Property caretakers and small winter-service contractors clear footpaths, yards and ramps where a tractor is too wide and a walk-behind blower keeps someone out in the cold. They need a six-wheel, battery-electric snow plough robot, driven by remote control from a few metres away.

We are a specialist maker selling through dealers. Dealers must be able to reach the batteries, motors and chains or gears with hand tools. A buried kerb must not wreck an expensive part. The operator must see the work at night, and others must see the machine. It must stop when its signal is lost or its stop button is pressed, and must not restart by itself.

| Need | Target or limit |
|---|---|
| Yearly volume | 200 |
| Works cost | €4,500 at most |
| Cleared width | 900 mm or more |
| Overall width | 1,100 mm at most |
| Length, any blade position | 1,850 mm at most |
| Height with lights | 900 mm at most |
| Mass, ready to work | 350 kg at most |
| Supply | 24 V, 2,000 W |
| Work on one charge | 1 hour |
| Speed | 3 to 5 km/h, turning on the spot |
| Load on the blade | 1,500 N rearward, 20 kg of snow lifted |
| Blade edge raised | 150 mm or more, within 20 s |
| Edge follows the ground | 30 mm up and down |
| Ground clearance | 80 mm or more |
| Environment | outdoors, wet, -25 to 40 °C |
| Panel controls | 22 mm holes to IEC 60947-5-1 |
| Beacon | fits a 24 mm pole to DIN 14620 |

**Design reasoning**

## What the snow asks

The worst steady case is a full blade: 1,500 N rearward at the edge. With the blade held just off the ground, the tyres carry all 300 kg and need a grip of 1,500 / (300 × 9.81) = 0.51. Cleared paving gives that. Packed snow, at about 0.3, passes only 880 N. The drives must therefore push 1,500 N for seconds and about 900 N for long spells. The blade and its frame must take the full figure.

## Turning without steering

Turning on the spot leaves two layouts: wheels that steer, or two sides that run against each other. Steering six wheels needs linkages and joints in salt slush. I let the sides work against each other and accept tyre scrub.

The tyres are 344 mm across. An axle spacing of 412.25 mm leaves 68 mm between them and keeps the hull to 1,150 mm. There is no suspension.

The blade is 1,000 mm wide, 30 mm beyond the tyres on each side. An angling blade would shed snow sideways, but it needs a second actuator and pushes the machine off line. The blade stays square.

## Two motors, six driven wheels

| Option | What it needs | Verdict |
|---|---|---|
| A motor per wheel | 1,500 × 0.172 / 6 = 43 N·m each with even grip, more when a wheel lifts; six gearboxes, brakes and driver channels | too dear |
| A gearmotor per side, with chains | two gearboxes, two driver channels, six chains | chosen |

Each side has an 800 W brushed motor on a 30:1 worm gearbox giving 56 N·m at 100 rpm. A 15:25 chain stage brings this to 60 rpm, or 3.9 km/h on a 172 mm tyre radius. Two 84-link chains on 19-tooth sprockets couple the three axles.

| Axis | Needed | Available |
|---|---|---|
| Wheels, per side, pushing 1,500 N | 1,500 × 0.172 / 2 = 129 N·m | 91 rated, 180 for seconds |
| Wheels, per side, turning on paving | about 104 N·m, or 146 on dry concrete, estimates to be tested | same |
| Blade actuator, lifting | under 1,200 N | 6,000 N |

At 180 N·m a coupling chain pulls at most 180 / 0.0386 = 4.7 kN, against a breaking load of 17.8 kN for 08B chain.

The rear axle decides the bearings. With even sharing, its two chains pull 3.55 and 3.11 kN, 114 and 86 mm inboard of the outer bearing. Over the 59 mm bearing span, the inner bearing sees 11.4 kN. I fit a 6305 there and a 6205 outboard. The 25 mm C45 axle bends to 280 N·m / 1,534 mm³ = 183 MPa, against a yield point of about 305 MPa; fatigue at the bearing seat has yet to be worked out.

Each gearmotor stands on a slotted plate, and a jack bolt tightens its drive chain. Acetal shoes take up the coupling chains.

## A blade that lifts, floats and hits kerbs

A winch would let the blade float, but a raised blade would bounce on an iced rope. A linear actuator with a self-locking screw holds it up, and at the top the fork lugs stop any bounce after 2°. Its rod pin runs in 30 mm slots in two horns on the push frame. At full stroke the pin stands mid-slot and the edge can move 37 mm either way. A full push then presses the floating edge down with about 1.1 kN, which the tyres lose, so they need a grip of about 0.8.

Even with all 46 kg of blade, frame and snow counted at the edge, lifting takes at most 46 × 9.81 × 0.40 / 0.154 = 1,172 N, near the top. The harder case is a hanging blade at full push: (1,500 × 0.2 + 46 × 9.81 × 0.3) / 0.138 = 3.2 kN.

For kerbs, a spring-trip blade needs a hinge and heavy springs. A hollow aluminium shear pin costs far less. With two necks 6 mm outside and a 4 mm bore, 15.7 mm² each, I estimate that it would part between 4.6 and 5.8 kN, but the handbook's 207 MPa in plain shear gives 6.5 kN, above the actuator's 6 kN. So the necks are 5.65 mm outside, which leaves 12.5 mm² each. The pin should then part between 4.6 × 12.5 / 15.7 = 3.7 kN and 2 × 12.5 × 207 = 5.2 kN, and still hold the 3.2 kN above; this must be tested, with repeated pushes too.

The wear edge is 8 mm polyethylene. At 1,500 N its free 38 mm sees 1,500 × 38 / 10,624 = 5.4 MPa, and it yields at about 25 MPa.

## Heat against water in the hull

At rating, each drive takes 960 W and delivers 56 × 10.5 = 586 W, so about 750 W stays in the hull. A sealed box would cook its contents. I drain the hull instead and blow air through it with two IP68 fans. At their free flow of 87 m³/h the air warms by about 26 K, and by more behind the grilles. Baffles throw spray down to the floor drains. The electrics are boxed, potted or covered.

## Lead for energy and weight

Two 12 V, 100 Ah AGM batteries hold 2.4 kWh and weigh 60 kg. A lithium pack would save some 40 kg, but it costs about three times as much and must be warmed before charging in frost. The lead also loads the wheels: 40 kg is worth 40 × 9.81 × 0.3 = 118 N of push on snow.

## Making 200 a year

Press tools and moulds don't pay at 200, so the shapes suit a laser, a saw, a press brake and a lathe.

| Pieces | Material | Process | What it asks of the shape |
|---|---|---|---|
| Tub floor and walls, 5 mm | S235 | laser, brake, weld | tabs and slots that locate the parts |
| Cover, 2 mm | S235 | laser, brake | corner reliefs, open mitres |
| Fork lugs, lift horns | S355 | laser, weld | flat profiles |
| Push frame, cross tubes, mast | S235 tube | saw, drill, weld | square ends |
| Mouldboard, 4 mm | S235 | laser, brake | two shallow bends |
| Bearing carriers | 6061-T6 | extrusion, turned | constant ribs; all bores in one chucking |
| Axles | C45 | turned, milled, ground | centres at both ends |
| Hubs | S355 | turned, broached | through keyway |
| Electrics shelf | 5052-H32 | laser, brake | rims for stiffness; spreads the driver's heat |
| Chain shoes | acetal | milled | flat block |
| Wear edge | HDPE | sawn, milled | slots for shrinkage |

Bought parts include the wheels, bearings, seals, chains, sprockets, gearmotors, actuator, batteries, controls, fans, lamps and beacon.

## Power, stop and cables

Battery plus runs through a 150 A fuse and a contactor to a dual driver; minus runs through an isolator behind a rear hatch. Main leads are 25 mm² and motor leads 6 mm², with a 40 A breaker per motor. These breakers reset themselves, so a motor could restart on its own; manual-reset ones must replace them. The driver reports its supply current, so that the controller can hold the motors to their share of the 2,000 W.

The stop button opens both the coil and the feed of a self-holding relay. Releasing it starts nothing; the key must be turned again. Lost signal opens the contactor, and spring brakes hold the motors. The cover and control plate each have one loom and one keyed plug, so neither can be misplugged. There are no hoses.

## Building and opening it

1. Weld and coat the tub, push frame, blade and mast.
2. Build six axle units on the bench and bolt them to the walls from inside.
3. Lower in the drives, then close and tension the chains.
4. Fit the batteries, fans and electrics shelf.
5. Pin on the actuator and push frame; bolt on the blade with four M10.
6. Bolt down the cover with its mast, join the plugs through the panel opening, and fit the wheels.

For service, the rear wheels and control plate come off first, because the tyres hide some of the ten cover bolts and the plugs lie behind the plate. Then the cover lifts off whole.

## Check against the brief

| Target | Verdict |
|---|---|
| 200 a year | met: one extrusion die, no press or mould tools |
| €4,500 | not costed: parts and work must be priced before release; served by two motors with chains, lead batteries if they can stay, the shear pin and folded sheet |
| Cleared and overall width | met: 996 mm at the wear edge, 1,000 mm overall |
| Length | met: 1,670 mm, blade raised, over the key ring |
| Height | met: 893 mm over the beacon, 804 mm over the lamps |
| Mass | met: 300 kg |
| 24 V, 2,000 W | to be met by a limit in the controller's program, which isn't in the model yet: lights and fans take 64 W, coils up to 36 W and lifting 96 W, so it holds the motors to 2,000 - 64 - 36 - 96 = 1,804 W together; without it they would take 1,920 W at rating, and more for seconds; the limit slows hard pushes |
| 1 hour | missed at a steady 2,000 W, which takes 2,000 / 24 = 83 Ah, while a 100 Ah AGM battery gives only about 60 Ah in an hour, and less in frost; the batteries must grow until they give 83 Ah in an hour at -25 °C, and as only 50 kg is left, lithium may be needed after all, kept warm at work too, at about three times the cost and with ballast to keep the 300 kg that the push relies on |
| Speed, turning | 3.9 km/h met up to a push of about 1,000 N; missed at 1,500 N, where the motors' limit leaves at most 1,804 × 586 / 960 / 1,500 = 0.73 m/s, or 2.6 km/h; even the whole 2,000 W would give only 2.9 km/h, so I ask the buyer whether 2.6 km/h will do for those seconds; turning on dry ground to be tested |
| 1,500 N, 20 kg | lift met; push met for seconds on paving with the blade held just off the ground, to be tested with it floating, where wet paving's grip of about 0.6 falls short of the 0.8 needed, so a lower pivot with longer arms must be drawn; the strength of blade and push frame isn't shown, and their stresses must be calculated; missed on packed snow, which passes 880 N at most; the full 1,500 N would take 1,500 / (0.3 × 9.81) = 510 kg, so I ask the buyer whether 880 N will do there |
| Edge lift | met: from the float position, 150 mm after about 15 s and 218 mm after 20 s |
| Ground following | met: 37 mm each way |
| Clearance | met: 100 mm under the side walls |
| Wet, -25 to 40 °C | to be tested; on a 40 °C day, steady work at rating brings the hull's air to 40 + 26 = 66 °C or more, too hot for AGM batteries, so the fans must grow or the controller hold the motors back |
| 22 mm controls, 24 mm pole | met: 22 mm holes for the stop button, key switch, charging socket and lighting switch, which is a round push switch because a rocker would need a rectangular hole; the pole is 24 mm |
| Hand-tool access | met, with the rear wheels off; the motors and drive chains lie under the electrics shelf, which must come out too |
| Kerb strike, stop and signal loss | to be tested; while the blade floats, the pin is free in its slots and the frame and pivots take a kerb's first blow, a load still to be determined; the controller's program is not part of this design |
| Night work | two 24 W lamps, and a beacon with its LEDs above them, from 807 mm up; on a pole 95 mm shorter it would show from straight ahead mainly through the 85 mm gap between the lamps; brightness to be tested |

Four weak spots stay open. A tensioner post can take a slight set if one wheel draws a side's full torque through a worn-out chain, so it must be thicker. The inner rear bearing works near its static rating at peak torque, and beyond it if the rear wheel hangs free; it must give way to one with a higher rating. The open hull needs its drains kept clear, which the manual must say. Each broken shear pin stops work until it is replaced, so spares must come with the machine.

The model below has neither the batteries for a full hour nor the weight for 1,500 N on packed snow. Next:

1. Settle the batteries and get the buyer's answers on packed snow and speed; release waits for both.
2. Break sample shear pins; release waits for these too.
3. Draw the changes named above, calculate the blade, push frame and axles, and price parts and work; release waits for all of this as well.

design.py (build123d, millimetres) builds the pieces and their assembly, and ends with product, the parts list, where each made piece names the folder of its shop programs. Its other words: bodies: what moves as one, the first standing still; joins: how the copies of a body hold; joints: a tree, each at 0 in the pose drawn; after: joints that move first; holds_by: the pair that keeps a setting, or hand, or load; stops: copies that meet at the end of a range; loops: pins that close a linkage; couples: gears, screws, belts and cables; rolls: how it runs on the floor; cables: drawn only; order: each copy with the way it comes from, and how far; show: about six seconds of the product at work; along: threaded on before the wire is fixed; yearly: how many are made in a year; spec: the ratings, loads, sizes and flows of such a product; drives: what moves each axis; tools: tool points with their payload; tolerances: datums, sizes and fits that matter, by piece. Part 1 of 4:

FILE: design.py
"""Six-wheel remote-controlled snow plough robot, 24 V. x to the right, y forward, z up; the origin is on the floor under the middle axle."""
import math

from build123d import *


# Cover: deck, both slopes and the rear face in one folded sheet, with skirts that lap over the tub
HULL_W, NOSE_Y, DECK_Z, CREASE_Z, APRON_Z, SLOPE = 650, 575, 455, 283, 114, 20
COVER_T, COVER_R, RELIEF = 2, 2, 2
SKIRT, CHEEK, REAR_CHEEK_Y = 36, 42, -490
COVER_BOLTS = [(0, 432), (525, 372), (-514, 372), (-514, 302), (-550, 169)]  # y, z
HATCH_W, HATCH_H, HATCH_Z, HATCH_BOLT_X, HATCH_BOLT_Z = 148, 110, 174, 54, 182
HATCH_HOLE, HATCH_GASKET, HATCH_GASKET_T = 64, 86, 3  # the opening for the isolator's knob, and the foam round it
BRACKET_W, BRACKET_H, BRACKET_DEEP, BRACKET_T, KNOB_D, ISOLATOR_HOLES, ISOLATOR_H = 90, 84, 30, 3, 40, 72, 42
# Controls: across the rear slope, and up it from the crease
PANEL_W, PANEL_H, PANEL_UP, PANEL_R, PANEL_BOLT_X, PANEL_BOLT_GAP = 354, 100, 58, 10, 164, 40
PANEL_FRAME_T, PANEL_LAP, PANEL_OPENING, WELD_NUT_HOLE = 3, 15, (284, 82), 12.6
PANEL_GASKET_T, PANEL_GASKET_GAP = 1, 0.85  # rubber squeezed by 15%
METER_AT, LIGHTS_AT, KEY_AT, CHARGE_AT, STOP_AT = (-62, 58), (40, 58), (112, 79), (112, 37), (0, 146)
LABELS_AT = [(-60, 88), (38, 89)]
METER_CUT, SWITCH_HOLE = (58, 28), 22.3  # 22 mm holes to IEC 60947-5-1
# Tub
TUB_T, TUB_R, SIDE_LOW_Z, LIP = 5, 5, 100, 20
RIVET_HEAD, RIVET_HOLE, RIVET_L, SKIRT_PLAY = 2, 13, 19, 1  # M10 rivet nuts; the cover drops over their heads with this play a side, and its bolts draw the skirts in
TAB, TAB_PLAY, FLOOR_TAB_Y, JIG_HOLE = 30, 0.2, 312, 8.2  # tabs and slots, and holes for the screws that hold the tapped bars while they are welded
FLOOR_Z, RAMP_Y, RAMP_Z, NOSE_TOP_Z = 108, -490, 120, 352  # the nose ends below the front rivet nuts
GASKET_W, GASKET_T, GASKET_GAP = 14, 5, 3.5  # foam squeezed by 30%
WALL_X = HULL_W / 2 - COVER_T - SKIRT_PLAY - RIVET_HEAD
INNER_X = WALL_X - TUB_T
TUB_Y = NOSE_Y - COVER_T - RIVET_HEAD
LIP_Z = DECK_Z - COVER_T - GASKET_GAP
LIP_Y = 504
FAN_Y, FAN_Z, FAN_S, FAN_T, FAN_PITCH = -424, 367, 92, 25, 82.5
GRILLE_RADII, GRILLE_SLOT, GRILLE_SPOKE = (10, 20, 30, 40), 5, 5
TUBE, TUBE_R, PLUG_HEAD = 40, 5, 5  # hollow sections to EN 10219, with plastic plugs in the ends that show
WIDE_TUBE, TUBE_WALL, THIN_WALL, VENT_D = 60, 3, 2, 6
# Wheels: 13 x 5.00-6 tractor tyres on bolted two-piece rims
TYRE_R, TYRE_W, LUGS, LUG_H, LUG_ANGLE, WHEEL_X = 172, 108, 14, 12, 36, 416.5
RIM_R, BEAD_R, RIM_HALF, RIM_T, PILOT_D = 91, 77.5, 45, 2.5, 66
SIDEWALL_RIB = (124, 52.3)  # radius, and distance from the middle plane
WHEEL_PCD, RIM_PCD = 104, 112
VALVE_ANGLE, VALVE_Z = -67.5, 20
# Chains: ISO 606 08B-1
PITCH, ROLLER_D, PLATE_H, TOOTH_T, SPROCKET_L = 12.7, 8.51, 11.8, 7.2, 28
AXLE_TEETH, DRIVE_TEETH, MOTOR_TEETH, COUPLING_LINKS, DRIVE_LINKS = 19, 25, 15, 84, 48
CHAIN_SLACK = 1  # so that a new coupling chain closes at the longest axle spacing that the laser leaves
WHEELBASE = ((COUPLING_LINKS - AXLE_TEETH) * PITCH - CHAIN_SLACK) / 2
# Axle units: a ribbed aluminium carrier on a bright backing plate
CARRIER_D, CARRIER_CORE, CARRIER_L, CARRIER_RIBS, CARRIER_RIB_W = 120, 108, 62, 12, 14
BACKING_R, BACKING_T, BACKING_FLAT = 90, 3, 68
CARRIER_PCD, CARRIER_BOLTS, CARRIER_TAP, SPIGOT_D, SPIGOT_L = 92, 6, 16, 70, 28
AXLE_D, AXLE_PLAY, COLLAR_D, COLLAR_L, END_TAP, CENTRE_D = 25, 0.04, 30, 10, 25, 11.5
BEARING_D, BEARING_W, SEAL_D, SEAL_W, SEAL_SEAT = 52, 15, 47, 7, 8  # 6205-2RS, DIN 3760 seal
INNER_BEARING_D, INNER_BEARING_W = 62, 17  # 6305-2RS inboard, where the chains pull
CLIP_GROOVE_D, CLIP_GROOVE_W, CLIP_T, END_PLAY = 65, 2.15, 2, 0.3  # DIN 472
SPACER_D, SPACER_BORE, SHORT_SPACER = 32, 25.5, 15
LONG_SPACER = SHORT_SPACER + SPROCKET_L
KEY_W, KEY_H, KEY_DEPTH, KEY_TOP, HUB_KEY, SPROCKET_KEY, SHORT_KEY = 8, 7, 4, 15.8, 28, 50, 22  # DIN 6885
HUB_D, HUB_FLANGE_T, HUB_ARM_W, WASHER_D, WASHER_T = 70, 10, 32, 34, 5
CARRIER_X = WALL_X + BACKING_T
COLLAR_X = CARRIER_X + CARRIER_L - SEAL_SEAT
INNER_BEARING_X = COLLAR_X - BEARING_W - LONG_SPACER - INNER_BEARING_W
BORE_STEP_X = INNER_BEARING_X + INNER_BEARING_W
CLIP_X = INNER_BEARING_X - END_PLAY
OUTER_CHAIN_X = INNER_BEARING_X - SHORT_SPACER - TOOTH_T / 2
INNER_CHAIN_X = OUTER_CHAIN_X - SPROCKET_L
STACK_X = INNER_BEARING_X - SHORT_SPACER - 2 * SPROCKET_L
HUB_X, FLANGE_X, HUB_END_X = COLLAR_X + COLLAR_L, WHEEL_X - RIM_T - HUB_FLANGE_T, WHEEL_X + RIM_T + 1
AXLE_X = STACK_X + 1  # each end stops 1 short, so that its bolt clamps the stack
AXLE_L = HUB_END_X - 1 - AXLE_X
KEYWAYS = [(2 + SPROCKET_KEY / 2, SPROCKET_KEY), (AXLE_L - 2 - HUB_KEY / 2, HUB_KEY)]  # middle along the axle, length
# Gearmotors: size 050 worm gearbox on a slotted plate
MOTOR_X, GEARBOX_FOOT, WORM_OFFSET, GEARBOX_HOLES, MOTOR_D, MOTOR_END = 180, 60, 50, (70, 80), 108, 290
RAIL_T, RAIL_W, RAIL_L, RAIL_HOLES = 12, 22, 130, (112, 90)  # a socket passes between gearbox and drive chain
MOTOR_PLATE_T, MOTOR_PLATE_W, JACK_LIP, JACK_UP, JACK_BAR_Y = 5, 150, 90, 30, -128
MOTOR_PLATE_Z = FLOOR_Z + RAIL_T
MOTOR_Z = MOTOR_PLATE_Z + MOTOR_PLATE_T + GEARBOX_FOOT
MOTOR_GLANDS = [(-16, -270), (16, -270), (0, -282)]  # two power leads and the brake
MOTOR_GLAND_UP = WORM_OFFSET + MOTOR_D / 2
# Chain tensioners
SHOE_T, SHOE_L, SHOE_UP, SHOE_HOLES, POST_T, POST_W, TENSIONER_IN = 25, 80, 20, 36, 5, 66, 110
SHOE_BORE, SHOE_TRAVEL = 16, 45  # the full travel takes up 12 of chain
# Batteries
BATTERY_W, BATTERY_L, BATTERY_H, BATTERY_Y, BATTERY_POLE = 172, 330, 215, 92, (50, 135)
BATTERY_GAP, BATTERY_PAD, POLE_UP, BOOT_L = 7, (150, 25, 8), 8, 24  # the gap all round each case is padded with foam, and takes cases 2 over size
TRAY_T, TRAY_H, ROD_X, ROD_L, ROD_HOLE, CLAMP_L, CLAMP_W, CLAMP_T = 2, 30, 200, 240, 10, 440, 40, 8
BATTERY_TOP = FLOOR_Z + TRAY_T + BATTERY_H
BATTERY_X = (BATTERY_W + BATTERY_GAP) / 2
# Shelf for the electrics
SHELF_T, SHELF_W, SHELF_L, SHELF_Y, SHELF_RIM, SOCKET_HOLE = 3, 550, 310, -310, 16, 20
LEDGE_Y, LEDGE_Z, LEDGE_W, SHELF_BOLTS = -280, 295, 65, (526, 130)
BAFFLE_X, BAFFLE_Y, BAFFLE_ROOT, BAFFLE_L, BAFFLE_LOW, BAFFLE_H = 265, -415, 84, 120, 18, 130
SHELF_Z = LEDGE_Z + SHELF_T
DRIVER_AT, CONTACTOR_AT, FUSE_AT, TAP_AT, BREAKERS_AT, RISER_AT = (-170, -385), (-40, -259), (40, -228), (80, -228), [(-40, -420), (-75, -420)], (-75, -320)
DRIVER_HOLES, CONTACTOR_HOLES, FUSE_HOLES, TAP_HOLES, BREAKER_HOLES, RISER_HOLE = (124, 70), 72, 116, 76, 48, 16
CONTACTOR, FUSE, TAP, BREAKER, TERMINAL_UP = (60, 56, 44), (34, 98, 34), (36, 60, 42), (22, 34, 24), 30
CLINCH_M4, CLINCH_M6 = 5.4, 8.7
# Control box and its board, about their middle
BOX_AT, BOX, BOX_WALL, BOX_LID, BOX_HOLES, LID_HOLES, GLAND_UP, SOCKET_UP = (130, -375), (190, 124, 50), 3, 12, (204, 108), (174, 108), 35, 32
BOARD_W, BOARD_L, BOARD_T, BOARD_UP, BOARD_HOLES = 160, 100, 1.6, 9, (150, 90)
PLUGS = {"supply": (-58, 32), "lift": (50, 34), "panel": (-48, -36), "cover": (-6, -36), "contactor": (30, -38), "left brake": (46, -38), "right brake": (58, -38),
         "driver": (-24, 8), "left fan": (-34, -22), "right fan": (-24, -22)}
VH_PITCH, VH_PEG, VH_PEG_HOLE, VH_HEADERS = 3.96, (1.5, 3.4), 1.45, {"supply": (3, 1), "lift": (2, 1), "panel": (8, -1), "cover": (10, -1)}  # shrouded JST VH: poles, and the way that they count
BOX_GLANDS = {"left brake": (-1, 0, -36), "left fan": (-1, 0, -12), "driver": (-1, 0, 12), "contactor": (-1, 0, 36), "right fan": (0, 1, 20),  # the way that the wall faces, and the place along it
              "supply": (0, 1, PLUGS["supply"][0]), "lift": (0, 1, PLUGS["lift"][0]), "right brake": (0, -1, PLUGS["right brake"][0])}
SOCKETS, SOCKET_DEEP, ELBOW = ("panel", "cover"), 14, (33, 26)  # in the rear wall, right behind the control plate; a plug's outlet lies so far out, and up
RECEIVER_AT, RECEIVER, AERIAL_Z, AERIAL_HOLE = (90, 370), (42, 28, 15), 590, 8  # under the deck, and on the front of the mast
# Blade and push frame: drawn with the edge on the ground, about the pivot (y forward, z up)
PIVOT_Y, PIVOT_Z, RAISED = 660, 200, 32
OVERLIFT, FINGER_L, FINGER_H = 2, 30, 16  # a snow bank lifts the raised blade so many degrees further, against the nose lugs' fingers
BLADE_W, BLADE_T, BLADE_BACK, BLADE_KINKS, BLADE_KINK, BLADE_TOP, BLADE_LOW, BLADE_CORNER = 1000, 4, 312, (15, -92), 17, 110, 72, 50
RIB_T, RIB_XS, BAR, BAR_WALL, BAR_BACK, BAR_ZS, BAR_PLAY = 6, (140, 408, 469), 35, 2.5, 262, (32.5, -82.5), 0.2
EDGE_L, EDGE_T, EDGE_W, EDGE_DOWN, STRIP_T, STRIP_W, EDGE_BOLTS, EDGE_PITCH = BLADE_W - 4, 8, 80, 48, 6, 36, 8, 139
EDGE_SLOT = 8  # the travel of the wear edge's outer bolts in their slots
MOUNT_W, MOUNT_REAR, MOUNT_BOLTS = 300, 120, [(114, 176), (43, 225)]
SLEEVE_D, WELD_CHAMFER = 18, 2  # round each mount bolt, so that it doesn't crush the tube
ARM_X, FRAME_FRONT = MOUNT_BOLTS[0][0], MOUNT_BOLTS[1][1]
ARM_REAR, FRAME_REAR, BOSS_D, BOSS_PLAY, BOSS_L, BUSH_D, PIN_D, LUG_T, FORK_W = 26, 90, 25, 0.2, 50, 18, 16, 8, 54
HORN_T, HORN_GAP, HORN_EYE, HORN_R, TAB_R, EYE_HOLE, RETRACTED, STROKE = 5, 26, (75, 135), 13, 11, 10.5, 270, 100
FLOAT, NOSE_SLOT, NOSE_SLOT_ENDS = 30, 48, (30, 111)  # the pin's travel in the horns, and the actuator's opening, up the front slope
SHEAR_PIN_D, SHEAR_PIN_L, SHEAR_PIN_BORE, NECK_D, NECK_W, NECK_R, HORN_WASHER_T, HORN_PLAY = 10, 48, 4, 5.65, 1.5, 0.5, 2, 0.3
E_GROOVE_D, E_GROOVE_W = 8, 1.05  # DIN 6799
EYE_W, EYE_SHIM = 28, 0.5  # across the actuator's rear eye, and the DIN 988 shim beside it
PIVOT_PIN_L, PIVOT_PIN_END, EYE_PIN_L, EYE_PIN_END = 85, 6, 35, 4.5  # ISO 2341 B: length, and the cross hole from the tip
ROD_Y, ROD_Z, _ = Vector(PIVOT_Y, PIVOT_Z) + Vector(*HORN_EYE).rotate(Axis.Z, RAISED)
ANCHOR_Y, ANCHOR_L = ROD_Y - RETRACTED, 30
CROSS_TUBES = [(-115, 415), (ANCHOR_Y - ANCHOR_L - WIDE_TUBE / 2, ROD_Z), (TUB_Y - TUB_T - WIDE_TUBE / 2, 240)]  # y, z: amidships, behind the actuator, behind the forks
# Mast, lamps and beacon
MAST_Y, MAST_FOOT, MAST_BOLT_X, POST_TOP, CROSSBAR_L, FLAT_TUBE, LEAD_Z = 475, (126, 48, 6), 47, 645, 314, 20, 626
DOUBLER, DOUBLER_Y, GLAND_ROOM = (240, 100, 4), 452, 30
LAMP_X, LAMP_UP, LAMP_PIVOT, LAMP_W, LAMP_H, LAMP_FINS, LAMP_GLAND = 124, 63, 25, 163, 98, 13, (-24, -28)
LAMP_SEAT_Z = POST_TOP + FLAT_TUBE + 1.5
BEACON_Y, STRAP_L, STRAP_W, STRAP_T, STRAP_H, STRAP_TOP, STRAP_BOLT_X = -401, 120, 36, 3, 15, 38, 44
POLE_D, POLE_TOP, BEACON_Z, BEACON_D, LENS_Z, LENS_FLUTES, BEACON_TOP = 24, 690, 640, 134, 769, 60, 893  # DIN 14620 form A pole
GROMMET_HOLE, GLAND_HOLE, MAST_GLAND_HOLE, LAMP_NUT_HOLE = 12, 12.2, 16.2, 11  # for a grommet, M12 and M16 glands, and M8 rivet nuts
CLIP_UP, DECK_CLIP_X, DECK_CLIP_YS, WALL_CLIP_Z, WALL_CLIP_YS = 9, 180, (250, 0, -250), 340, (200, -50)  # cable clips
CLEAR = {3: 3.2, 4: 4.5, 6: 6.6, 8: 9, 10: 11}  # ISO 273 clearance holes

UP, DOWN = (Align.CENTER, Align.CENTER, Align.MIN), (Align.CENTER, Align.CENTER, Align.MAX)
SIDES = (-1, 1)


def sin(angle):
    return math.sin(math.radians(angle))


def cos(angle):
    return math.cos(math.radians(angle))


def slope_y(z, inset=0):
    """How far a slope lies from the middle at height z, inset from the cover's outside."""
    return NOSE_Y - (z - CREASE_Z) * sin(SLOPE) / cos(SLOPE) - inset / cos(SLOPE)


def at(origin, z_dir=(0, 0, 1), x_dir=None):
    return Plane(origin, x_dir or ((0, 1, 0) if abs(z_dir[0]) > 0.9 else (1, 0, 0)), z_dir).location


def grid(across, along):
    return [(a * across / 2, b * along / 2) for a in SIDES for b in SIDES]


def polar(diameter, count, start=0):
    return [(diameter / 2 * cos(start + 360 * k / count), diameter / 2 * sin(start + 360 * k / count)) for k in range(count)]


def beside(points, gap):
    """The open line that runs gap to the left of the given one."""
    ways = [(Vector(b) - Vector(a)).normalized().rotate(Axis.Z, 90) for a, b in zip(points, points[1:])]
    return [Vector(p) + (a + b) * (gap / (1 + a.dot(b))) for p, a, b in zip(points, ways[:1] + ways, ways + ways[-1:])]


def folded(points, thick, radius, plane):
    """Section of a folded sheet: points run along one face, the metal lies to their left, radius is inside each bend."""
    face, back = [Vector(p) for p in points], beside(points, thick)
    with BuildSketch(plane) as section:
        Polygon(*reversed(back), *face, align=None)
        for a, b, c, other in zip(face, face[1:], face[2:], back[1:]):
            outer, inner = (b, other) if (b - a).cross(c - b).Z > 0 else (other, b)
            fillet(section.vertices().sort_by_distance(outer)[0], radius + thick)
            fillet(section.vertices().sort_by_distance(inner)[0], radius)
    return section.sketch


def hollow_section(wide, high, wall, plane):
    with BuildSketch(plane) as section:
        RectangleRounded(wide, high, TUBE_R)
        RectangleRounded(wide - 2 * wall, high - 2 * wall, TUBE_R - wall, mode=Mode.SUBTRACT)
    return section.sketch


def half_section(*points):
    """Radius and height of a round piece, for a revolve about z."""
    with BuildSketch(Plane.XZ) as section:
        Polygon(*points, align=None)
    return section.sketch


def pitch_radius(teeth):
    return PITCH / 2 / sin(180 / teeth)


def chain_centres(links, big, small):
    """Distance between two sprockets that a chain of so many links closes round."""
    centres = links * PITCH / 2
    for _ in range(20):
        lean = math.asin((pitch_radius(big) - pitch_radius(small)) / centres)
        centres = (links - big * (0.5 + lean / math.pi) - small * (0.5 - lean / math.pi)) * PITCH / 2 / math.cos(lean)
    return centres


def chain_pins(links, big, small, start=0, slack=0):
    """The pins, clockwise from the top of the first sprocket, which lies at the origin; start shifts them, in pitches.
    A chain's slack is spread along its straight runs"""
    centres, r1, r2 = chain_centres(links, big, small) - slack / 2, pitch_radius(big), pitch_radius(small)
    lean = math.degrees(math.asin((r1 - r2) / centres))
    run, wrap = (centres + slack / 2) * cos(lean) / PITCH, small * (0.5 - lean / 180)
    step = centres * cos(lean) / run
    pins = []
    for s in [(k + start) % links for k in range(links)]:
        if s < run:
            pins.append(Vector(s * step, r1).rotate(Axis.Z, -lean))
        elif s < run + wrap:
            pins.append(Vector(centres, 0) + Vector(0, r2).rotate(Axis.Z, -lean - (s - run) * 360 / small))
        elif s < 2 * run + wrap:
            pins.append(Vector(centres, 0) + Vector((run + wrap - s) * step, -r2).rotate(Axis.Z, lean))
        else:
            pins.append(Vector(0, -r1).rotate(Axis.Z, lean - (s - 2 * run - wrap) * 360 / big))
    return pins


DRIVE_CENTRES = chain_centres(DRIVE_LINKS, DRIVE_TEETH, MOTOR_TEETH)
DRIVE_TILT = math.degrees(math.asin((MOTOR_Z - TYRE_R) / DRIVE_CENTRES))
DRIVE_LEAN = math.degrees(math.asin((pitch_radius(DRIVE_TEETH) - pitch_radius(MOTOR_TEETH)) / DRIVE_CENTRES))
MOTOR_Y = DRIVE_CENTRES * cos(DRIVE_TILT) - WHEELBASE
COUPLING_PINS = chain_pins(COUPLING_LINKS, AXLE_TEETH, AXLE_TEETH, slack=CHAIN_SLACK)
DRIVE_PINS = chain_pins(DRIVE_LINKS, DRIVE_TEETH, MOTOR_TEETH, (DRIVE_TILT - DRIVE_LEAN) * DRIVE_TEETH / 360)
MOTOR_KEY_WAY = (max(DRIVE_PINS, key=lambda p: p.X) - Vector(DRIVE_CENTRES, 0)).rotate(Axis.Z, DRIVE_TILT).normalized()
SHOE_Z = TYRE_R + pitch_radius(AXLE_TEETH) + PLATE_H / 2 + SHOE_UP
TUB_CREASE_Z = CREASE_Z - (NOSE_Y - TUB_Y) * sin(SLOPE / 2) / cos(SLOPE / 2)
REAR_SLOPE = Plane((0, -NOSE_Y, CREASE_Z), (1, 0, 0), (0, -cos(SLOPE), sin(SLOPE)))
FRONT_SLOPE = Plane((0, NOSE_Y, CREASE_Z), (-1, 0, 0), (0, cos(SLOPE), sin(SLOPE)))
BLADE_LINE = [(BLADE_BACK + BLADE_TOP * sin(BLADE_KINK), BLADE_KINKS[0] + BLADE_TOP * cos(BLADE_KINK)), (BLADE_BACK, BLADE_KINKS[0]),
              (BLADE_BACK, BLADE_KINKS[1]), (BLADE_BACK + BLADE_LOW * sin(BLADE_KINK), BLADE_KINKS[1] - BLADE_LOW * cos(BLADE_KINK))]
EDGE_LINE = Plane((0, BLADE_BACK + EDGE_DOWN * sin(BLADE_KINK), BLADE_KINKS[1] - EDGE_DOWN * cos(BLADE_KINK)), (-1, 0, 0), (0, cos(BLADE_KINK), sin(BLADE_KINK)))
EDGE_XS = [(k - (EDGE_BOLTS - 1) / 2) * EDGE_PITCH for k in range(EDGE_BOLTS)]
EDGE_SLOT_XS = [x for x in EDGE_XS if abs(x) > EDGE_PITCH]
PANEL_BOLTS = [(x, PANEL_UP + y) for x, y in grid(2 * PANEL_BOLT_X, PANEL_BOLT_GAP)]
SHELF_SCREWS = [*[(DRIVER_AT[0] + x, DRIVER_AT[1] + y) for x, y in grid(*DRIVER_HOLES)],
                *[(BOX_AT[0] + x, BOX_AT[1] + y) for x, y in grid(*BOX_HOLES)],
                *[(x, y + s * gap / 2) for (x, y), gap in zip((CONTACTOR_AT, FUSE_AT, TAP_AT, *BREAKERS_AT), (CONTACTOR_HOLES, FUSE_HOLES, TAP_HOLES, BREAKER_HOLES, BREAKER_HOLES)) for s in SIDES]]
RAIL_BOLTS = [(side * MOTOR_X + x, MOTOR_Y + y) for side in SIDES for x, y in grid(*RAIL_HOLES)]
LUG_XS = [side * ARM_X + cheek * (FORK_W + LUG_T) / 2 for side in SIDES for cheek in SIDES]
SHOES_AT = ((OUTER_CHAIN_X, -TENSIONER_IN), (INNER_CHAIN_X, WHEELBASE - TENSIONER_IN))
NECK_Z, E_CLIP_Z = HORN_GAP / 2 - 0.25, HORN_GAP / 2 + HORN_T + HORN_PLAY + HORN_WASHER_T
GLAND_SEATS = {name: at((wx * BOX[0] / 2 or s, wy * BOX[1] / 2 or s, GLAND_UP), (wx, wy, 0)) for name, (wx, wy, s) in BOX_GLANDS.items()}
SOCKET_SEATS = [at((PLUGS[name][0], -BOX[1] / 2, SOCKET_UP), (0, -1, 0)) for name in SOCKETS]


# ---------------------------------------------------------------- hull

def side_plate(side):
    """A wall of the tub, with its top edge folded in."""
    step_z = LIP_Z - 16
    wall = Plane.YZ.offset(side * (WALL_X - TUB_T / 2))
    with BuildPart() as plate:
        extrude(folded([(side * WALL_X, step_z), (side * WALL_X, LIP_Z), (side * (WALL_X - LIP - TUB_T), LIP_Z)][::side], TUB_T, TUB_R, Plane.XZ), LIP_Y, both=True)
        with BuildSketch(wall):
            edge = [(TUB_Y, SIDE_LOW_Z), (TUB_Y, TUB_CREASE_Z), (slope_y(step_z, NOSE_Y - TUB_Y), step_z)]
            Polygon(*edge, *[(-y, z) for y, z in reversed(edge)], align=None)
        extrude(amount=TUB_T / 2, both=True)
        with BuildSketch(wall):
            with Locations((FAN_Y, FAN_Z)):
                for radius in reversed(GRILLE_RADII):
                    Circle(radius + GRILLE_SLOT / 2)
                    Circle(radius - GRILLE_SLOT / 2, mode=Mode.SUBTRACT)
                for turn in (0, 90):
                    Rectangle(FAN_S, GRILLE_SPOKE, rotation=turn, mode=Mode.SUBTRACT)
                with GridLocations(FAN_PITCH, FAN_PITCH, 2, 2):
                    Circle(CLEAR[4] / 2)
            with Locations(*COVER_BOLTS):
                Circle(RIVET_HOLE / 2)
            with Locations(*[(s * FLOOR_TAB_Y, FLOOR_Z) for s in SIDES]):  # it stands on the floor's tabs
                Rectangle(TAB + TAB_PLAY, 2 * TUB_T, align=(Align.CENTER, Align.MAX))
            with Locations(*[(k * WHEELBASE, TYRE_R) for k in (-1, 0, 1)]):
                Circle(SPIGOT_D / 2 + 0.15)
                with PolarLocations(CARRIER_PCD / 2, CARRIER_BOLTS):
                    Circle(CLEAR[8] / 2)
        extrude(amount=TUB_T / 2, both=True, mode=Mode.SUBTRACT)
    return plate.part


def make_left_side_plate():
    return side_plate(-1)


def make_right_side_plate():
    return side_plate(1)


def make_floor():
    """Rear wall, floor and nose of the tub. Its tabs, slots and holes place the walls, lugs, posts, rails and pads for welding"""
    low = FLOOR_Z - TUB_T
    line = [(-TUB_Y, TUB_CREASE_Z - 4), (-TUB_Y, RAMP_Z), (RAMP_Y, low), (TUB_Y, low), (TUB_Y, TUB_CREASE_Z), (slope_y(NOSE_TOP_Z, NOSE_Y - TUB_Y), NOSE_TOP_Z)]
    with BuildPart() as floor:
        extrude(folded(line, TUB_T, TUB_R, Plane.YZ), INNER_X, both=True)
        with Locations(*[(0, s * FLOOR_TAB_Y, low) for s in SIDES]):
            Box(2 * WALL_X, TAB, TUB_T, align=UP)
        with BuildSketch(Plane.XZ.offset(TUB_Y)):
            with Locations((0, HATCH_BOLT_Z)):
                RectangleRounded(HATCH_HOLE, HATCH_HOLE, 8)
                with GridLocations(2 * HATCH_BOLT_X, 0, 2, 1):
                    Circle(RIVET_HOLE / 2)
        extrude(amount=-TUB_T, mode=Mode.SUBTRACT)
        with BuildSketch(Plane.XZ.offset(-TUB_Y)):
            with Locations(*[(x, PIVOT_Z) for x in LUG_XS]):
                Rectangle(LUG_T + TAB_PLAY, TAB + TAB_PLAY)
        extrude(amount=TUB_T, mode=Mode.SUBTRACT)
        with BuildSketch(FRONT_SLOPE):  # the actuator drops into this slot
            with Locations((0, NOSE_SLOT_ENDS[1])):
                SlotOverall(2 * (NOSE_SLOT_ENDS[1] - NOSE_SLOT_ENDS[0]), NOSE_SLOT, rotation=90)
        extrude(amount=-12, mode=Mode.SUBTRACT)
        with BuildSketch(Plane.XY.offset(low)):
            with GridLocations(500, 920, 2, 2):  # drains
                Circle(5)
            with Locations(*RAIL_BOLTS, *[(side * ROD_X, BATTERY_Y) for side in SIDES]):
                Circle(JIG_HOLE / 2)
            with Locations(*[(side * (x - (SHOE_T + POST_T) / 2), y) for side in SIDES for x, y in SHOES_AT]):
                Rectangle(POST_T + TAB_PLAY, TAB + TAB_PLAY)
        extrude(amount=TUB_T, mode=Mode.SUBTRACT)
    return floor.part


def make_cover():
    line = [(slope_y(CREASE_Z), CREASE_Z), (slope_y(DECK_Z), DECK_Z), (-slope_y(DECK_Z), DECK_Z), (-NOSE_Y, CREASE_Z), (-NOSE_Y, APRON_Z)]
    round_r, skirt_z = COVER_R + COVER_T, DECK_Z - SKIRT
    flat_x, roots = HULL_W / 2 - round_r, beside(line, round_r)
    front, rear, knee = Vector(slope_y(skirt_z, CHEEK), skirt_z), Vector(REAR_CHEEK_Y, skirt_z), Vector(CHEEK - NOSE_Y, CREASE_Z - 7)
    gap = 0.5  # the skirts meet in open mitres
    free_edges = [[front - Vector(0, gap), beside(line, CHEEK)[0]], [rear + Vector(gap, 0), front - Vector(gap, 0)],
                  [knee + Vector(0, gap), Vector(REAR_CHEEK_Y, knee.Y + gap), rear], [Vector(knee.X, APRON_Z), knee]]
    with BuildPart() as cover:
        extrude(folded(line, COVER_T, COVER_R, Plane.YZ), flat_x, both=True)
        for k, edge in enumerate(free_edges):
            way = (roots[k + 1] - roots[k]).normalized()
            a, b = roots[k] + way * RELIEF * (k > 0), roots[k + 1] - way * RELIEF * (k < 3)
            along, out = Vector(0, way.X, way.Y), Vector(0, way.Y, -way.X)
            for side in SIDES:
                with BuildSketch(Plane((side * flat_x, a.X, a.Y), (side, 0, 0), Vector(side, 0, 0).cross(out))):
                    Circle(round_r)
                    Circle(COVER_R, mode=Mode.SUBTRACT)
                    Rectangle(round_r, round_r, align=Align.MIN, mode=Mode.INTERSECT)
                extrude(amount=(b - a).length, dir=along)
                with BuildSketch(Plane.YZ.offset(side * (HULL_W - COVER_T) / 2)):
                    Polygon(a, b, *edge, align=None)
                extrude(amount=COVER_T / 2, both=True)
        with BuildSketch(Plane.YZ):
            with Locations(*COVER_BOLTS):
                Circle(CLEAR[10] / 2 + 0.5)
        extrude(amount=HULL_W, both=True, mode=Mode.SUBTRACT)
        with BuildSketch(Plane.XY.offset(DECK_Z)):
            with Locations(*[(side * x, y) for side in SIDES for x, y in ((MAST_BOLT_X, MAST_Y), (STRAP_BOLT_X, BEACON_Y))]):
                Circle(CLEAR[8] / 2)
            for y, hole in ((MAST_Y, MAST_GLAND_HOLE), (BEACON_Y, GLAND_HOLE)):
                with Locations((0, y)):
                    Circle(hole / 2)
        extrude(amount=-COVER_T, mode=Mode.SUBTRACT)
        with BuildSketch(REAR_SLOPE):
            with Locations((0, PANEL_UP)):
                RectangleRounded(PANEL_W + 2, PANEL_H + 2, PANEL_R + 1)
            with Locations(STOP_AT):
                Circle(SWITCH_HOLE / 2)
        extrude(amount=-COVER_T, mode=Mode.SUBTRACT)
        with BuildSketch(Plane.XZ.offset(NOSE_Y)):
            with Locations((0, HATCH_Z - 10)):
                RectangleRounded(HATCH_W + 4, HATCH_H + 24, PANEL_R)
        extrude(amount=-COVER_T, mode=Mode.SUBTRACT)
        with BuildSketch(FRONT_SLOPE):  # notch for the actuator
            SlotOverall(2 * NOSE_SLOT_ENDS[1], NOSE_SLOT, rotation=90)
        extrude(amount=-COVER_T, mode=Mode.SUBTRACT)
    return cover.part


def make_cover_gasket():
    """Self-adhesive foam strip on the lip of each side plate"""
    with BuildPart() as gasket:
        Box(GASKET_W, 2 * LIP_Y - 10, GASKET_T, align=UP)
    return gasket.part


def make_panel_frame():
    """Welded behind the cover: it seats the control plate's gasket, and a hand reaches the control box's two plugs through it"""
    low, high = PANEL_UP - PANEL_H / 2 - 5, PANEL_UP + PANEL_H / 2 + PANEL_LAP
    with BuildPart() as frame:
        with BuildSketch():
            with Locations((0, (low + high) / 2)):
                RectangleRounded(PANEL_W + 2 * PANEL_LAP, high - low, 6)
            with Locations((0, PANEL_UP)):
                RectangleRounded(*PANEL_OPENING, 6, mode=Mode.SUBTRACT)
            with Locations(*PANEL_BOLTS):
                Circle(WELD_NUT_HOLE / 2, mode=Mode.SUBTRACT)
        extrude(amount=PANEL_FRAME_T)
    return frame.part


def make_panel_gasket():
    with BuildPart() as gasket:
        with BuildSketch():
            with Locations((0, PANEL_UP)):
                RectangleRounded(PANEL_W, PANEL_H, PANEL_R)
                RectangleRounded(*PANEL_OPENING, 6, mode=Mode.SUBTRACT)
            with Locations(*PANEL_BOLTS):
                Circle(CLEAR[10] / 2, mode=Mode.SUBTRACT)
        extrude(amount=PANEL_GASKET_T)
    return gasket.part


def make_control_plate():
    with BuildPart() as plate:
        with BuildSketch():
            with Locations((0, PANEL_UP)):
                RectangleRounded(PANEL_W, PANEL_H, PANEL_R)
            with Locations(*PANEL_BOLTS):
                Circle(CLEAR[10] / 2, mode=Mode.SUBTRACT)
            with Locations(KEY_AT, CHARGE_AT, LIGHTS_AT):
                Circle(SWITCH_HOLE / 2, mode=Mode.SUBTRACT)
            with Locations(METER_AT):
                Rectangle(*METER_CUT, mode=Mode.SUBTRACT)
        extrude(amount=COVER_T)
    return plate.part


def make_rear_hatch():
    with BuildPart() as hatch:
        with BuildSketch():
            RectangleRounded(HATCH_W, HATCH_H, PANEL_R - 2)
            with Locations(*[(side * HATCH_BOLT_X, HATCH_BOLT_Z - HATCH_Z) for side in SIDES]):
                Circle(CLEAR[10] / 2, mode=Mode.SUBTRACT)
        extrude(amount=COVER_T)
    return hatch.part


def make_hatch_gasket():
    """Self-adhesive foam round the isolator's opening; the rivet nuts' heads limit its squeeze to a third"""
    with BuildPart() as gasket:
        with BuildSketch():
            RectangleRounded(HATCH_GASKET, HATCH_GASKET, 12)
            RectangleRounded(HATCH_HOLE, HATCH_HOLE, 8, mode=Mode.SUBTRACT)
        extrude(amount=HATCH_GASKET_T)
    return gasket.part


def make_isolator_bracket():
    """Channel on the rear wall, behind the hatch; z = 0 is the face that the isolator seats on"""
    half = BRACKET_H / 2
    with BuildPart() as bracket:
        extrude(folded([(half, -BRACKET_DEEP), (half, 0), (-half, 0), (-half, -BRACKET_DEEP)], BRACKET_T, BRACKET_T, Plane.YZ), BRACKET_W / 2, both=True)
        with BuildSketch():
            Circle(KNOB_D / 2 + 2)
            with GridLocations(ISOLATOR_HOLES, 0, 2, 1):
                Circle(CLINCH_M4 / 2)
        extrude(amount=-BRACKET_T, mode=Mode.SUBTRACT)
    return bracket.part


def make_cross_tube():
    """Ties the walls together; two of the three take the actuator's pull and the blade's push to them"""
    with BuildPart() as tube:
        extrude(hollow_section(WIDE_TUBE, TUBE, TUBE_WALL, Plane.YZ), INNER_X, both=True)
        with Locations((0, 0, -TUBE / 2)):
            Cylinder(VENT_D / 2, 8, mode=Mode.SUBTRACT)  # vent and drain
    return tube.part


def make_actuator_tab():
    """Carries the actuator's rear eye"""
    with BuildPart() as tab:
        with BuildSketch(Plane.YZ):
            with BuildLine():
                Polyline((0, TAB_R), (-ANCHOR_L, 15), (-ANCHOR_L, -15), (0, -TAB_R))
                ThreePointArc((0, -TAB_R), (TAB_R, 0), (0, TAB_R))
            make_face()
            Circle(EYE_HOLE / 2, mode=Mode.SUBTRACT)
        extrude(amount=HORN_T / 2, both=True)
    return tab.part


def make_nose_lug():
    """One cheek of a fork for the push frame. Its tab stands in the nose, and all four are welded with one bar through their holes.
    The inner cheeks' fingers stop the rear frame tube before the horns reach the actuator"""
    root, tip = TUB_Y - PIVOT_Y, 26
    finger = [Vector(FRAME_REAR - back, TUBE / 2 + up).rotate(Axis.Z, RAISED + OVERLIFT) for back, up in ((FINGER_L, 0), (0, 0), (0, FINGER_H))]
    throat, chin = Vector(tip, 0).rotate(Axis.Z, -13), Vector(tip, 0).rotate(Axis.Z, -70)
    with BuildPart() as lug:
        with BuildSketch(Plane.YZ):
            with BuildLine():
                Polyline(throat, *finger, (root, 60), (root, -60), chin)
                RadiusArc(chin, throat, -tip)
            make_face()
            with Locations((root, 0)):
                Rectangle(2 * TUB_T, TAB)
            Circle(PIN_D / 2 + 0.25, mode=Mode.SUBTRACT)
        extrude(amount=LUG_T / 2, both=True)
    return lug.part


def make_motor_rail():
    """Tapped bar on the floor, on which a motor plate slides"""
    with BuildPart() as rail:
        with BuildSketch():
            RectangleRounded(RAIL_W, RAIL_L, 3)
            with GridLocations(0, RAIL_HOLES[1], 1, 2):
                Circle(4, mode=Mode.SUBTRACT)
        extrude(amount=RAIL_T)
    return rail.part


def make_motor_plate():
    """Slotted; a bolt through its lip draws the drive chain tight"""
    with BuildPart() as plate:
        extrude(folded([(-RAIL_L / 2, 0), (JACK_LIP, 0), (JACK_LIP, JACK_UP + 14)], MOTOR_PLATE_T, MOTOR_PLATE_T, Plane.YZ), MOTOR_PLATE_W / 2, both=True)
        with BuildSketch():
            with GridLocations(*GEARBOX_HOLES, 2, 2):
                Circle(CLEAR[8] / 2)
            with GridLocations(*RAIL_HOLES, 2, 2):
                SlotCenterToCenter(12, CLEAR[8], rotation=90)
        extrude(amount=MOTOR_PLATE_T, mode=Mode.SUBTRACT)
        with Locations(at((0, JACK_LIP, JACK_UP), (0, 1, 0))):
            Cylinder(CLEAR[8] / 2, 2 * MOTOR_PLATE_T, mode=Mode.SUBTRACT)
    return plate.part


def make_jack_bar():
    """Floor cross member that takes both tensioning bolts"""
    with BuildPart() as bar:
        extrude(folded([(0, RAIL_T + JACK_UP + 14), (0, 0), (40, 0)], TUB_T, TUB_R, Plane.YZ), MOTOR_X + 50, both=True)
        with Locations(*[at((side * MOTOR_X, 0, RAIL_T + JACK_UP), (0, 1, 0)) for side in SIDES]):
            Cylinder(CLEAR[8] / 2 + 0.5, 2 * TUB_T, mode=Mode.SUBTRACT)
    return bar.part


def make_tensioner_post():
    """Slotted upright beside a coupling chain"""
    with BuildPart() as post:
        with BuildSketch() as flat:
            with Locations((0, FLOOR_Z - SHOE_Z)):
                Rectangle(POST_W, SHOE_Z - FLOOR_Z + 20, align=(Align.CENTER, Align.MIN))
                Rectangle(TAB, 2 * TUB_T)
            fillet(flat.vertices().group_by(Axis.Y)[-1], 8)
            with Locations(*[(side * SHOE_HOLES / 2, 2 - SHOE_TRAVEL / 2) for side in SIDES]):
                SlotCenterToCenter(SHOE_TRAVEL + 4, CLEAR[8], rotation=90, mode=Mode.SUBTRACT)
        extrude(amount=POST_T)
    return post.part


def make_tensioner_shoe():
    """Bears on the chain's upper run"""
    with BuildPart() as shoe:
        with BuildSketch() as flat:
            with BuildLine():
                Polyline((SHOE_L / 2, 8 - SHOE_UP), (SHOE_L / 2, 24), (-SHOE_L / 2, 24), (-SHOE_L / 2, 8 - SHOE_UP))
                ThreePointArc((-SHOE_L / 2, 8 - SHOE_UP), (0, -SHOE_UP), (SHOE_L / 2, 8 - SHOE_UP))
            make_face()
            fillet(flat.vertices(), 4)
            with GridLocations(SHOE_HOLES, 0, 2, 1):
                Circle(SHOE_BORE / 2, mode=Mode.SUBTRACT)
        extrude(amount=SHOE_T)
    return shoe.part


def make_battery_tray():
    x, y = BATTERY_X + BATTERY_W / 2 + BATTERY_GAP + TRAY_T, BATTERY_L / 2 + BATTERY_GAP + TRAY_T
    with BuildPart() as tray:
        extrude(folded([(-x, TRAY_H), (-x, 0), (x, 0), (x, TRAY_H)], TRAY_T, TRAY_T, Plane.XZ), y - 10, both=True)
        extrude(folded([(-y, TRAY_H), (-y, 0), (y, 0), (y, TRAY_H)], TRAY_T, TRAY_T, Plane.YZ), x - 10, both=True)
    return tray.part


def make_battery_pad():
    """Self-adhesive foam strip on the tray's rims and between the batteries; it gives when their cases swell"""
    with BuildPart() as pad:
        Box(*BATTERY_PAD, align=UP)
    return pad.part


def make_rod_pad():
    """Tapped pad on the floor for a battery rod"""
    with BuildPart() as pad:
        with BuildSketch():
            RectangleRounded(RAIL_W, 50, 3)
            Circle(4, mode=Mode.SUBTRACT)
        extrude(amount=RAIL_T)
    return pad.part


def make_battery_clamp():
    with BuildPart() as bar:
        with BuildSketch():
            RectangleRounded(CLAMP_L, CLAMP_W, 8)
            with GridLocations(2 * ROD_X, 0, 2, 1):
                Circle(ROD_HOLE / 2, mode=Mode.SUBTRACT)
        extrude(amount=CLAMP_T)
    return bar.part


def make_shelf_ledge():
    """Angle on each wall under the shelf"""
    with BuildPart() as ledge:
        extrude(folded([(0, -25), (0, 0), (-LEDGE_W, 0)], SHELF_T, SHELF_T, Plane.XZ), SHELF_BOLTS[1] / 2 + 20, both=True)
        with Locations(*[(SHELF_BOLTS[0] / 2 - INNER_X, side * SHELF_BOLTS[1] / 2) for side in SIDES]):
            Cylinder(CLINCH_M6 / 2, 2 * SHELF_T, mode=Mode.SUBTRACT)
    return ledge.part


def make_shelf():
    """Aluminium, to spread the driver's heat. Two baffles, wider than the fans, throw the grilles' spray down to the drains, and a socket reaches the motor plates' bolts through it"""
    end, wing = SHELF_L / 2, LEDGE_Y - SHELF_Y - SHELF_BOLTS[1] / 2 - 15
    with BuildPart() as shelf:
        extrude(folded([(-end, SHELF_RIM), (-end, 0), (end, 0), (end, SHELF_RIM)], SHELF_T, SHELF_T, Plane.YZ), BAFFLE_X - 12, both=True)
        extrude(folded([(-BAFFLE_X, BAFFLE_H), (-BAFFLE_X, 0), (BAFFLE_X, 0), (BAFFLE_X, BAFFLE_H)], SHELF_T, SHELF_T, Plane.XZ.offset(SHELF_Y - BAFFLE_Y)), BAFFLE_ROOT / 2, both=True)
        with Locations(*[(side * (BAFFLE_X - SHELF_T / 2), FAN_Y - SHELF_Y, BAFFLE_LOW) for side in SIDES]):
            Box(SHELF_T, BAFFLE_L, BAFFLE_H - BAFFLE_LOW, align=UP)
        with Locations((0, wing)):
            Box(SHELF_W, end - 15 - wing, SHELF_T, align=(Align.CENTER, Align.MIN, Align.MIN))
        with BuildSketch():
            with Locations((0, LEDGE_Y - SHELF_Y)), GridLocations(*SHELF_BOLTS, 2, 2):
                SlotCenterToCenter(3, CLEAR[6] + 1)
            for places, size in ((SHELF_SCREWS, CLINCH_M4), ([RISER_AT], RISER_HOLE), (RAIL_BOLTS, SOCKET_HOLE)):
                with Locations(*[(x, y - SHELF_Y) for x, y in places]):
                    Circle(size / 2)
        extrude(amount=SHELF_T, mode=Mode.SUBTRACT)
    return shelf.part


def make_control_board():
    """Start latch, 5 V supply, controller, lift relays, and the outputs for contactor and brakes"""
    with BuildPart() as board:
        with BuildSketch():
            Rectangle(BOARD_W, BOARD_L)
            with GridLocations(*BOARD_HOLES, 2, 2):
                Circle(CLEAR[3] / 2, mode=Mode.SUBTRACT)
            for name, (poles, way) in VH_HEADERS.items():
                with Locations(Vector(PLUGS[name]) + Vector(-VH_PITCH * (poles - 1) / 2 - VH_PEG[0], VH_PEG[1]) * way):
                    Circle(VH_PEG_HOLE / 2, mode=Mode.SUBTRACT)
        extrude(amount=BOARD_T)
    return board.part


# ---------------------------------------------------------------- axle units

def carrier_outline():
    """The extrusion's outline: a round core with ribs along it."""
    root, tip, half = CARRIER_CORE / 2, CARRIER_D / 2, CARRIER_RIB_W / 2
    rib = [(math.sqrt(root ** 2 - (half + 1.5) ** 2), -half - 1.5), (tip - 1, -half), (tip, 1.5 - half)]
    rib += [(x, -y) for x, y in reversed(rib)]
    return [tuple(Vector(p).rotate(Axis.Z, 360 * k / CARRIER_RIBS))[:2] for k in range(CARRIER_RIBS) for p in rib]


def make_bearing_carrier():
    """z = 0 is the face that seats on the backing plate."""
    bore, seal, shoulder, clip = BEARING_D / 2, SEAL_D / 2, CARRIER_L - SEAL_SEAT, CLIP_X - CARRIER_X
    mouth, step = INNER_BEARING_D / 2, BORE_STEP_X - CARRIER_X
    with BuildPart() as carrier:
        with BuildSketch():
            Polygon(*carrier_outline(), align=None)
        extrude(amount=CARRIER_L)
        Cylinder(SPIGOT_D / 2, SPIGOT_L, align=DOWN)
        chamfer(carrier.faces().sort_by(Axis.Z)[0].edges(), 1)
        revolve(half_section((0, -SPIGOT_L), (mouth + 1, -SPIGOT_L), (mouth, 1 - SPIGOT_L), (mouth, step), (bore + 1, step), (bore, step + 1),
                             (bore, shoulder), (seal, shoulder), (seal, CARRIER_L - 1), (seal + 1, CARRIER_L), (0, CARRIER_L)), Axis.Z, mode=Mode.SUBTRACT)
        with Locations((0, 0, clip)):
            Cylinder(CLIP_GROOVE_D / 2, CLIP_GROOVE_W, align=DOWN, mode=Mode.SUBTRACT)
        with PolarLocations(CARRIER_PCD / 2, CARRIER_BOLTS):
            Cylinder(4, CARRIER_TAP, align=UP, mode=Mode.SUBTRACT)
            Cylinder(3.4, CARRIER_TAP + 5, align=UP, mode=Mode.SUBTRACT)
    return carrier.part


def make_backing_plate():
    with BuildPart() as plate:
        with BuildSketch():
            Circle(BACKING_R)
            with Locations((0, -BACKING_FLAT)):
                Rectangle(2 * BACKING_R, BACKING_R, align=(Align.CENTER, Align.MAX), mode=Mode.SUBTRACT)
            Circle(SPIGOT_D / 2 + 0.5, mode=Mode.SUBTRACT)
            with PolarLocations(CARRIER_PCD / 2, CARRIER_BOLTS):
                Circle(CLEAR[8] / 2, mode=Mode.SUBTRACT)
        extrude(amount=BACKING_T)
    return plate.part


def make_axle():
    """z = 0 is the inboard end; the keyways face +x. Only the bearing seats have the full diameter"""
    slip, seat, collar = (AXLE_D - AXLE_PLAY) / 2, INNER_BEARING_X - AXLE_X, COLLAR_X - AXLE_X
    with BuildPart() as axle:
        revolve(half_section((0, 0), (slip - 1, 0), (slip, 1), (slip, seat - 2), (AXLE_D / 2, seat - 1), (AXLE_D / 2, collar), (COLLAR_D / 2 - 0.5, collar), (COLLAR_D / 2, collar + 0.5),
                             (COLLAR_D / 2, collar + COLLAR_L - 0.5), (COLLAR_D / 2 - 0.5, collar + COLLAR_L), (slip, collar + COLLAR_L), (slip, AXLE_L - 1), (slip - 1, AXLE_L), (0, AXLE_L)), Axis.Z)
        with BuildSketch(Plane.YZ.offset(AXLE_D / 2)):
            for middle, length in KEYWAYS:
                with Locations((0, middle)):
                    SlotOverall(length, KEY_W, rotation=90)
        extrude(amount=-KEY_DEPTH, mode=Mode.SUBTRACT)
        with Locations(at((0, 0, 0)), at((0, 0, AXLE_L), (0, 0, -1))):
            Cylinder(5, END_TAP, align=UP, mode=Mode.SUBTRACT)
            Cylinder(4.25, END_TAP + 5, align=UP, mode=Mode.SUBTRACT)
            Cone(CENTRE_D / 2, 0, CENTRE_D * cos(30), align=UP, mode=Mode.SUBTRACT)  # 60 degree centres
    return axle.part


def sleeve(outside, bore, length, edge=0.5):
    with BuildPart() as ring:
        Cylinder(outside / 2, length, align=UP)
        chamfer(ring.edges().filter_by(GeomType.CIRCLE), edge)
        Cylinder(bore / 2, length, align=UP, mode=Mode.SUBTRACT)
        chamfer(ring.edges().filter_by(GeomType.CIRCLE).group_by(SortBy.RADIUS)[0], 0.5)
    return ring.part


def make_long_spacer():
    """Between the bearings, and in place of the front axles' second sprocket"""
    return sleeve(SPACER_D, SPACER_BORE, LONG_SPACER)


def make_short_spacer():
    return sleeve(SPACER_D, SPACER_BORE, SHORT_SPACER)


def make_shoe_sleeve():
    """Flush in the shoe: it takes the bolt's preload past the plastic"""
    return sleeve(SHOE_BORE - BOSS_PLAY, CLEAR[8], SHOE_T)


def make_end_washer():
    """Bridges the bore of a hub or sprocket; its bolt is tightened to 25 N m."""
    with BuildPart() as washer:
        with BuildSketch():
            Circle(WASHER_D / 2)
            Circle(CLEAR[10] / 2, mode=Mode.SUBTRACT)
        extrude(amount=WASHER_T)
    return washer.part


def make_hub():
    """z = 0 is the inboard end; the rim is centred on the pilot."""
    length = HUB_END_X - HUB_X
    with BuildPart() as hub:
        Cylinder(HUB_D / 2, FLANGE_X - HUB_X, align=UP)
        Cylinder(PILOT_D / 2, length, align=UP)
        Cylinder(AXLE_D / 2, length, align=UP, mode=Mode.SUBTRACT)
        rims = hub.edges().filter_by(GeomType.CIRCLE).group_by(Axis.Z)
        chamfer(rims[0] + rims[-1], 0.5)
        Box(KEY_TOP, KEY_W, length, align=(Align.MIN, Align.CENTER, Align.MIN), mode=Mode.SUBTRACT)
    return hub.part


def make_hub_flange():
    """Four tapped arms, with room between them for the rim's own nuts"""
    with BuildPart() as flange:
        with BuildSketch() as flat:
            Circle(HUB_D / 2 + 9)
            for turn in (0, 90):
                SlotCenterToCenter(WHEEL_PCD, HUB_ARM_W, rotation=turn)
            fillet([v for v in flat.vertices() if abs(Vector(v).length - HUB_D / 2 - 9) < 0.01], 6)
            Circle(PILOT_D / 2 + 0.15, mode=Mode.SUBTRACT)
            with PolarLocations(WHEEL_PCD / 2, 4):
                Circle(5, mode=Mode.SUBTRACT)
        extrude(amount=HUB_FLANGE_T)
    return flange.part


# ---------------------------------------------------------------- blade and push frame

def make_mouldboard():
    with BuildPart() as board:
        extrude(folded(BLADE_LINE, BLADE_T, BLADE_T, Plane.YZ), BLADE_W / 2, both=True)
        fillet(board.edges().filter_by(lambda e: abs(e.length - BLADE_T) < 0.01).group_by(Axis.Z)[-1], BLADE_CORNER)
        with BuildSketch(EDGE_LINE):
            with Locations(*[(x, 0) for x in EDGE_XS]):
                Circle(CLEAR[8] / 2)
        extrude(amount=BLADE_T, mode=Mode.SUBTRACT)
    return board.part


def make_blade_rib():
    top, upper, lower, _ = [Vector(p) for p in BLADE_LINE]
    tip, toe = top + (upper - top).normalized() * 3, lower + Vector(sin(BLADE_KINK), -cos(BLADE_KINK)) * (BLADE_LOW - 10)
    with BuildPart() as rib:
        with BuildSketch(Plane.YZ):
            Polygon(tip, tip + Vector(-5, 1.5), (BAR_BACK, BAR_ZS[0] + BAR / 2 + 4), (BAR_BACK, BAR_ZS[1] - BAR / 2 - 4),
                    toe + Vector(-14, -5), toe, lower, upper, align=None)
            with Locations(*[(BAR_BACK, z) for z in BAR_ZS]):
                Rectangle(2 * BAR, BAR + 2 * BAR_PLAY, mode=Mode.SUBTRACT)
        extrude(amount=RIB_T / 2, both=True)
    return rib.part


def make_blade_tube():
    with BuildPart() as tube:
        extrude(hollow_section(BAR, BAR, BAR_WALL, Plane.YZ), RIB_XS[-1] + RIB_T / 2, both=True)
    return tube.part

def make_blade_mount():
    """Welded behind the upper tube; the push frame bolts under it."""
    with BuildPart() as mount:
        with BuildSketch() as flat:
            with Locations((0, MOUNT_REAR)):
                Rectangle(MOUNT_W, BAR_BACK - MOUNT_REAR, align=(Align.CENTER, Align.MIN))
            fillet(flat.vertices().group_by(Axis.Y)[0], 15)
            with Locations(*[(side * x, y) for side in SIDES for x, y in MOUNT_BOLTS]):
                Circle(CLEAR[10] / 2 + 0.5, mode=Mode.SUBTRACT)
        extrude(amount=RIB_T)
    return mount.part


def make_blade_gusset():
    with BuildPart() as gusset:
        with BuildSketch(Plane.YZ):
            Polygon((BAR_BACK, TUBE / 2), (MOUNT_REAR + 20, TUBE / 2), (MOUNT_REAR + 20, TUBE / 2 - 12), (BAR_BACK - 12, BAR_ZS[1] - 12), (BAR_BACK, BAR_ZS[1] - 12), align=None)
        extrude(amount=RIB_T / 2, both=True)
    return gusset.part


def edge_strip(length, width, thick):
    with BuildPart() as strip:
        with BuildSketch():
            with Locations((0, STRIP_W / 2)):
                Rectangle(length, width, align=(Align.CENTER, Align.MAX))
            with Locations(*[(x, 0) for x in EDGE_XS]):
                Circle(CLEAR[8] / 2, mode=Mode.SUBTRACT)
        extrude(amount=thick)
    return strip.part


def make_wear_edge():
    """Black polyethylene, which slides on paving and stays tough in frost: 1,500 N bends its free 38 mm back by about 1, at 5.4 MPa.
    The two middle bolts place it; the others stand in slots, so that it can shrink along the steel in the cold"""
    with BuildPart() as edge:
        add(edge_strip(EDGE_L, EDGE_W, EDGE_T))
        with BuildSketch():
            with Locations(*[(x, 0) for x in EDGE_SLOT_XS]):
                SlotCenterToCenter(EDGE_SLOT, CLEAR[8])
        extrude(amount=EDGE_T, mode=Mode.SUBTRACT)
    return edge.part


def make_clamp_strip():
    return edge_strip(BLADE_W, STRIP_W, STRIP_T)


def make_push_arm():
    """The pivot is at the origin"""
    with BuildPart() as arm:
        extrude(hollow_section(TUBE, TUBE, TUBE_WALL, Plane.XZ.offset(ARM_REAR)), -(ARM_REAR + FRAME_FRONT + TUBE / 2))
        Cylinder(BOSS_D / 2, TUBE, rotation=(0, 90, 0), mode=Mode.SUBTRACT)
        with Locations((0, MOUNT_BOLTS[0][1])):
            Cylinder(SLEEVE_D / 2, TUBE, mode=Mode.SUBTRACT)
    return arm.part


def make_frame_tube():
    """Between the push arms; the holes of the rear one drain it"""
    with BuildPart() as tube:
        extrude(hollow_section(TUBE, TUBE, TUBE_WALL, Plane.YZ), ARM_X - TUBE / 2, both=True)
        with GridLocations(2 * MOUNT_BOLTS[1][0], 0, 2, 1):
            Cylinder(SLEEVE_D / 2, TUBE, mode=Mode.SUBTRACT)
    return tube.part


def make_bolt_sleeve():
    """Welded into a frame tube in its two chamfers, and dressed flush"""
    return sleeve(SLEEVE_D - BOSS_PLAY, CLEAR[10], TUBE, WELD_CHAMFER)


def make_pivot_boss():
    return sleeve(BOSS_D - BOSS_PLAY, BUSH_D, BOSS_L)


def make_lift_horn():
    """One of two cheeks on the rear frame tube, with the actuator's rod between them. The blade hangs on the slot's rear end;
    at full stroke the pin stands in its middle, and the edge follows the ground 37 down and 37 up"""
    y, z = HORN_EYE
    heel, front = FRAME_REAR - TUBE / 2 - 32, y + FLOAT + HORN_R
    with BuildPart() as horn:
        with BuildSketch(Plane.YZ):
            Polygon((y - HORN_R, z), (heel, TUBE / 2), (heel, -15), (front, -15), (front, z), align=None)
            with Locations((y + FLOAT / 2, z)):
                SlotCenterToCenter(FLOAT, 2 * HORN_R)
                SlotCenterToCenter(FLOAT, EYE_HOLE, mode=Mode.SUBTRACT)
            with Locations((FRAME_REAR, 0)):
                Rectangle(TUBE + 2 * BAR_PLAY, TUBE, mode=Mode.SUBTRACT)
        extrude(amount=HORN_T / 2, both=True)
    return horn.part


def make_shear_pin():
    """Its two necks lie between rod and horns. They are hollow and have rounded roots, to stay straight while a hanging blade pushes,
    and part under the actuator's 6 kN, so that a kerb costs the pin and spares the actuator"""
    with BuildPart() as pin:
        Cylinder(SHEAR_PIN_D / 2, SHEAR_PIN_L)
        chamfer(pin.edges().filter_by(GeomType.CIRCLE), 0.5)
        for side in SIDES:
            for z, root, wide in ((NECK_Z, NECK_D, NECK_W), (E_CLIP_Z + E_GROOVE_W / 2, E_GROOVE_D, E_GROOVE_W)):
                with Locations((0, 0, side * z)):
                    Cylinder(SHEAR_PIN_D, wide, mode=Mode.SUBTRACT)
                    Cylinder(root / 2, wide)
        fillet(pin.edges().filter_by(GeomType.CIRCLE).group_by(SortBy.RADIUS)[0], NECK_R)
        Cylinder(SHEAR_PIN_BORE / 2, SHEAR_PIN_L, mode=Mode.SUBTRACT)
    return pin.part


# ---------------------------------------------------------------- mast and beacon pole

def make_mast_foot():
    with BuildPart() as foot:
        with BuildSketch():
            RectangleRounded(*MAST_FOOT[:2], 10)
            Circle(GLAND_ROOM / 2, mode=Mode.SUBTRACT)  # round the nut of the lamp lead's gland
            with GridLocations(2 * MAST_BOLT_X, 0, 2, 1):
                Circle(CLEAR[8] / 2, mode=Mode.SUBTRACT)
        extrude(amount=MAST_FOOT[2])
    return foot.part


def make_deck_doubler():
    """Under the deck: it spreads the load of the mast's two bolts"""
    with BuildPart() as doubler:
        with BuildSketch():
            with Locations((0, DOUBLER_Y - MAST_Y)):
                RectangleRounded(*DOUBLER[:2], 20)
            Circle(GLAND_ROOM / 2, mode=Mode.SUBTRACT)
            with GridLocations(2 * MAST_BOLT_X, 0, 2, 1):
                Circle(CLEAR[8] / 2, mode=Mode.SUBTRACT)
        extrude(amount=DOUBLER[2])
    return doubler.part
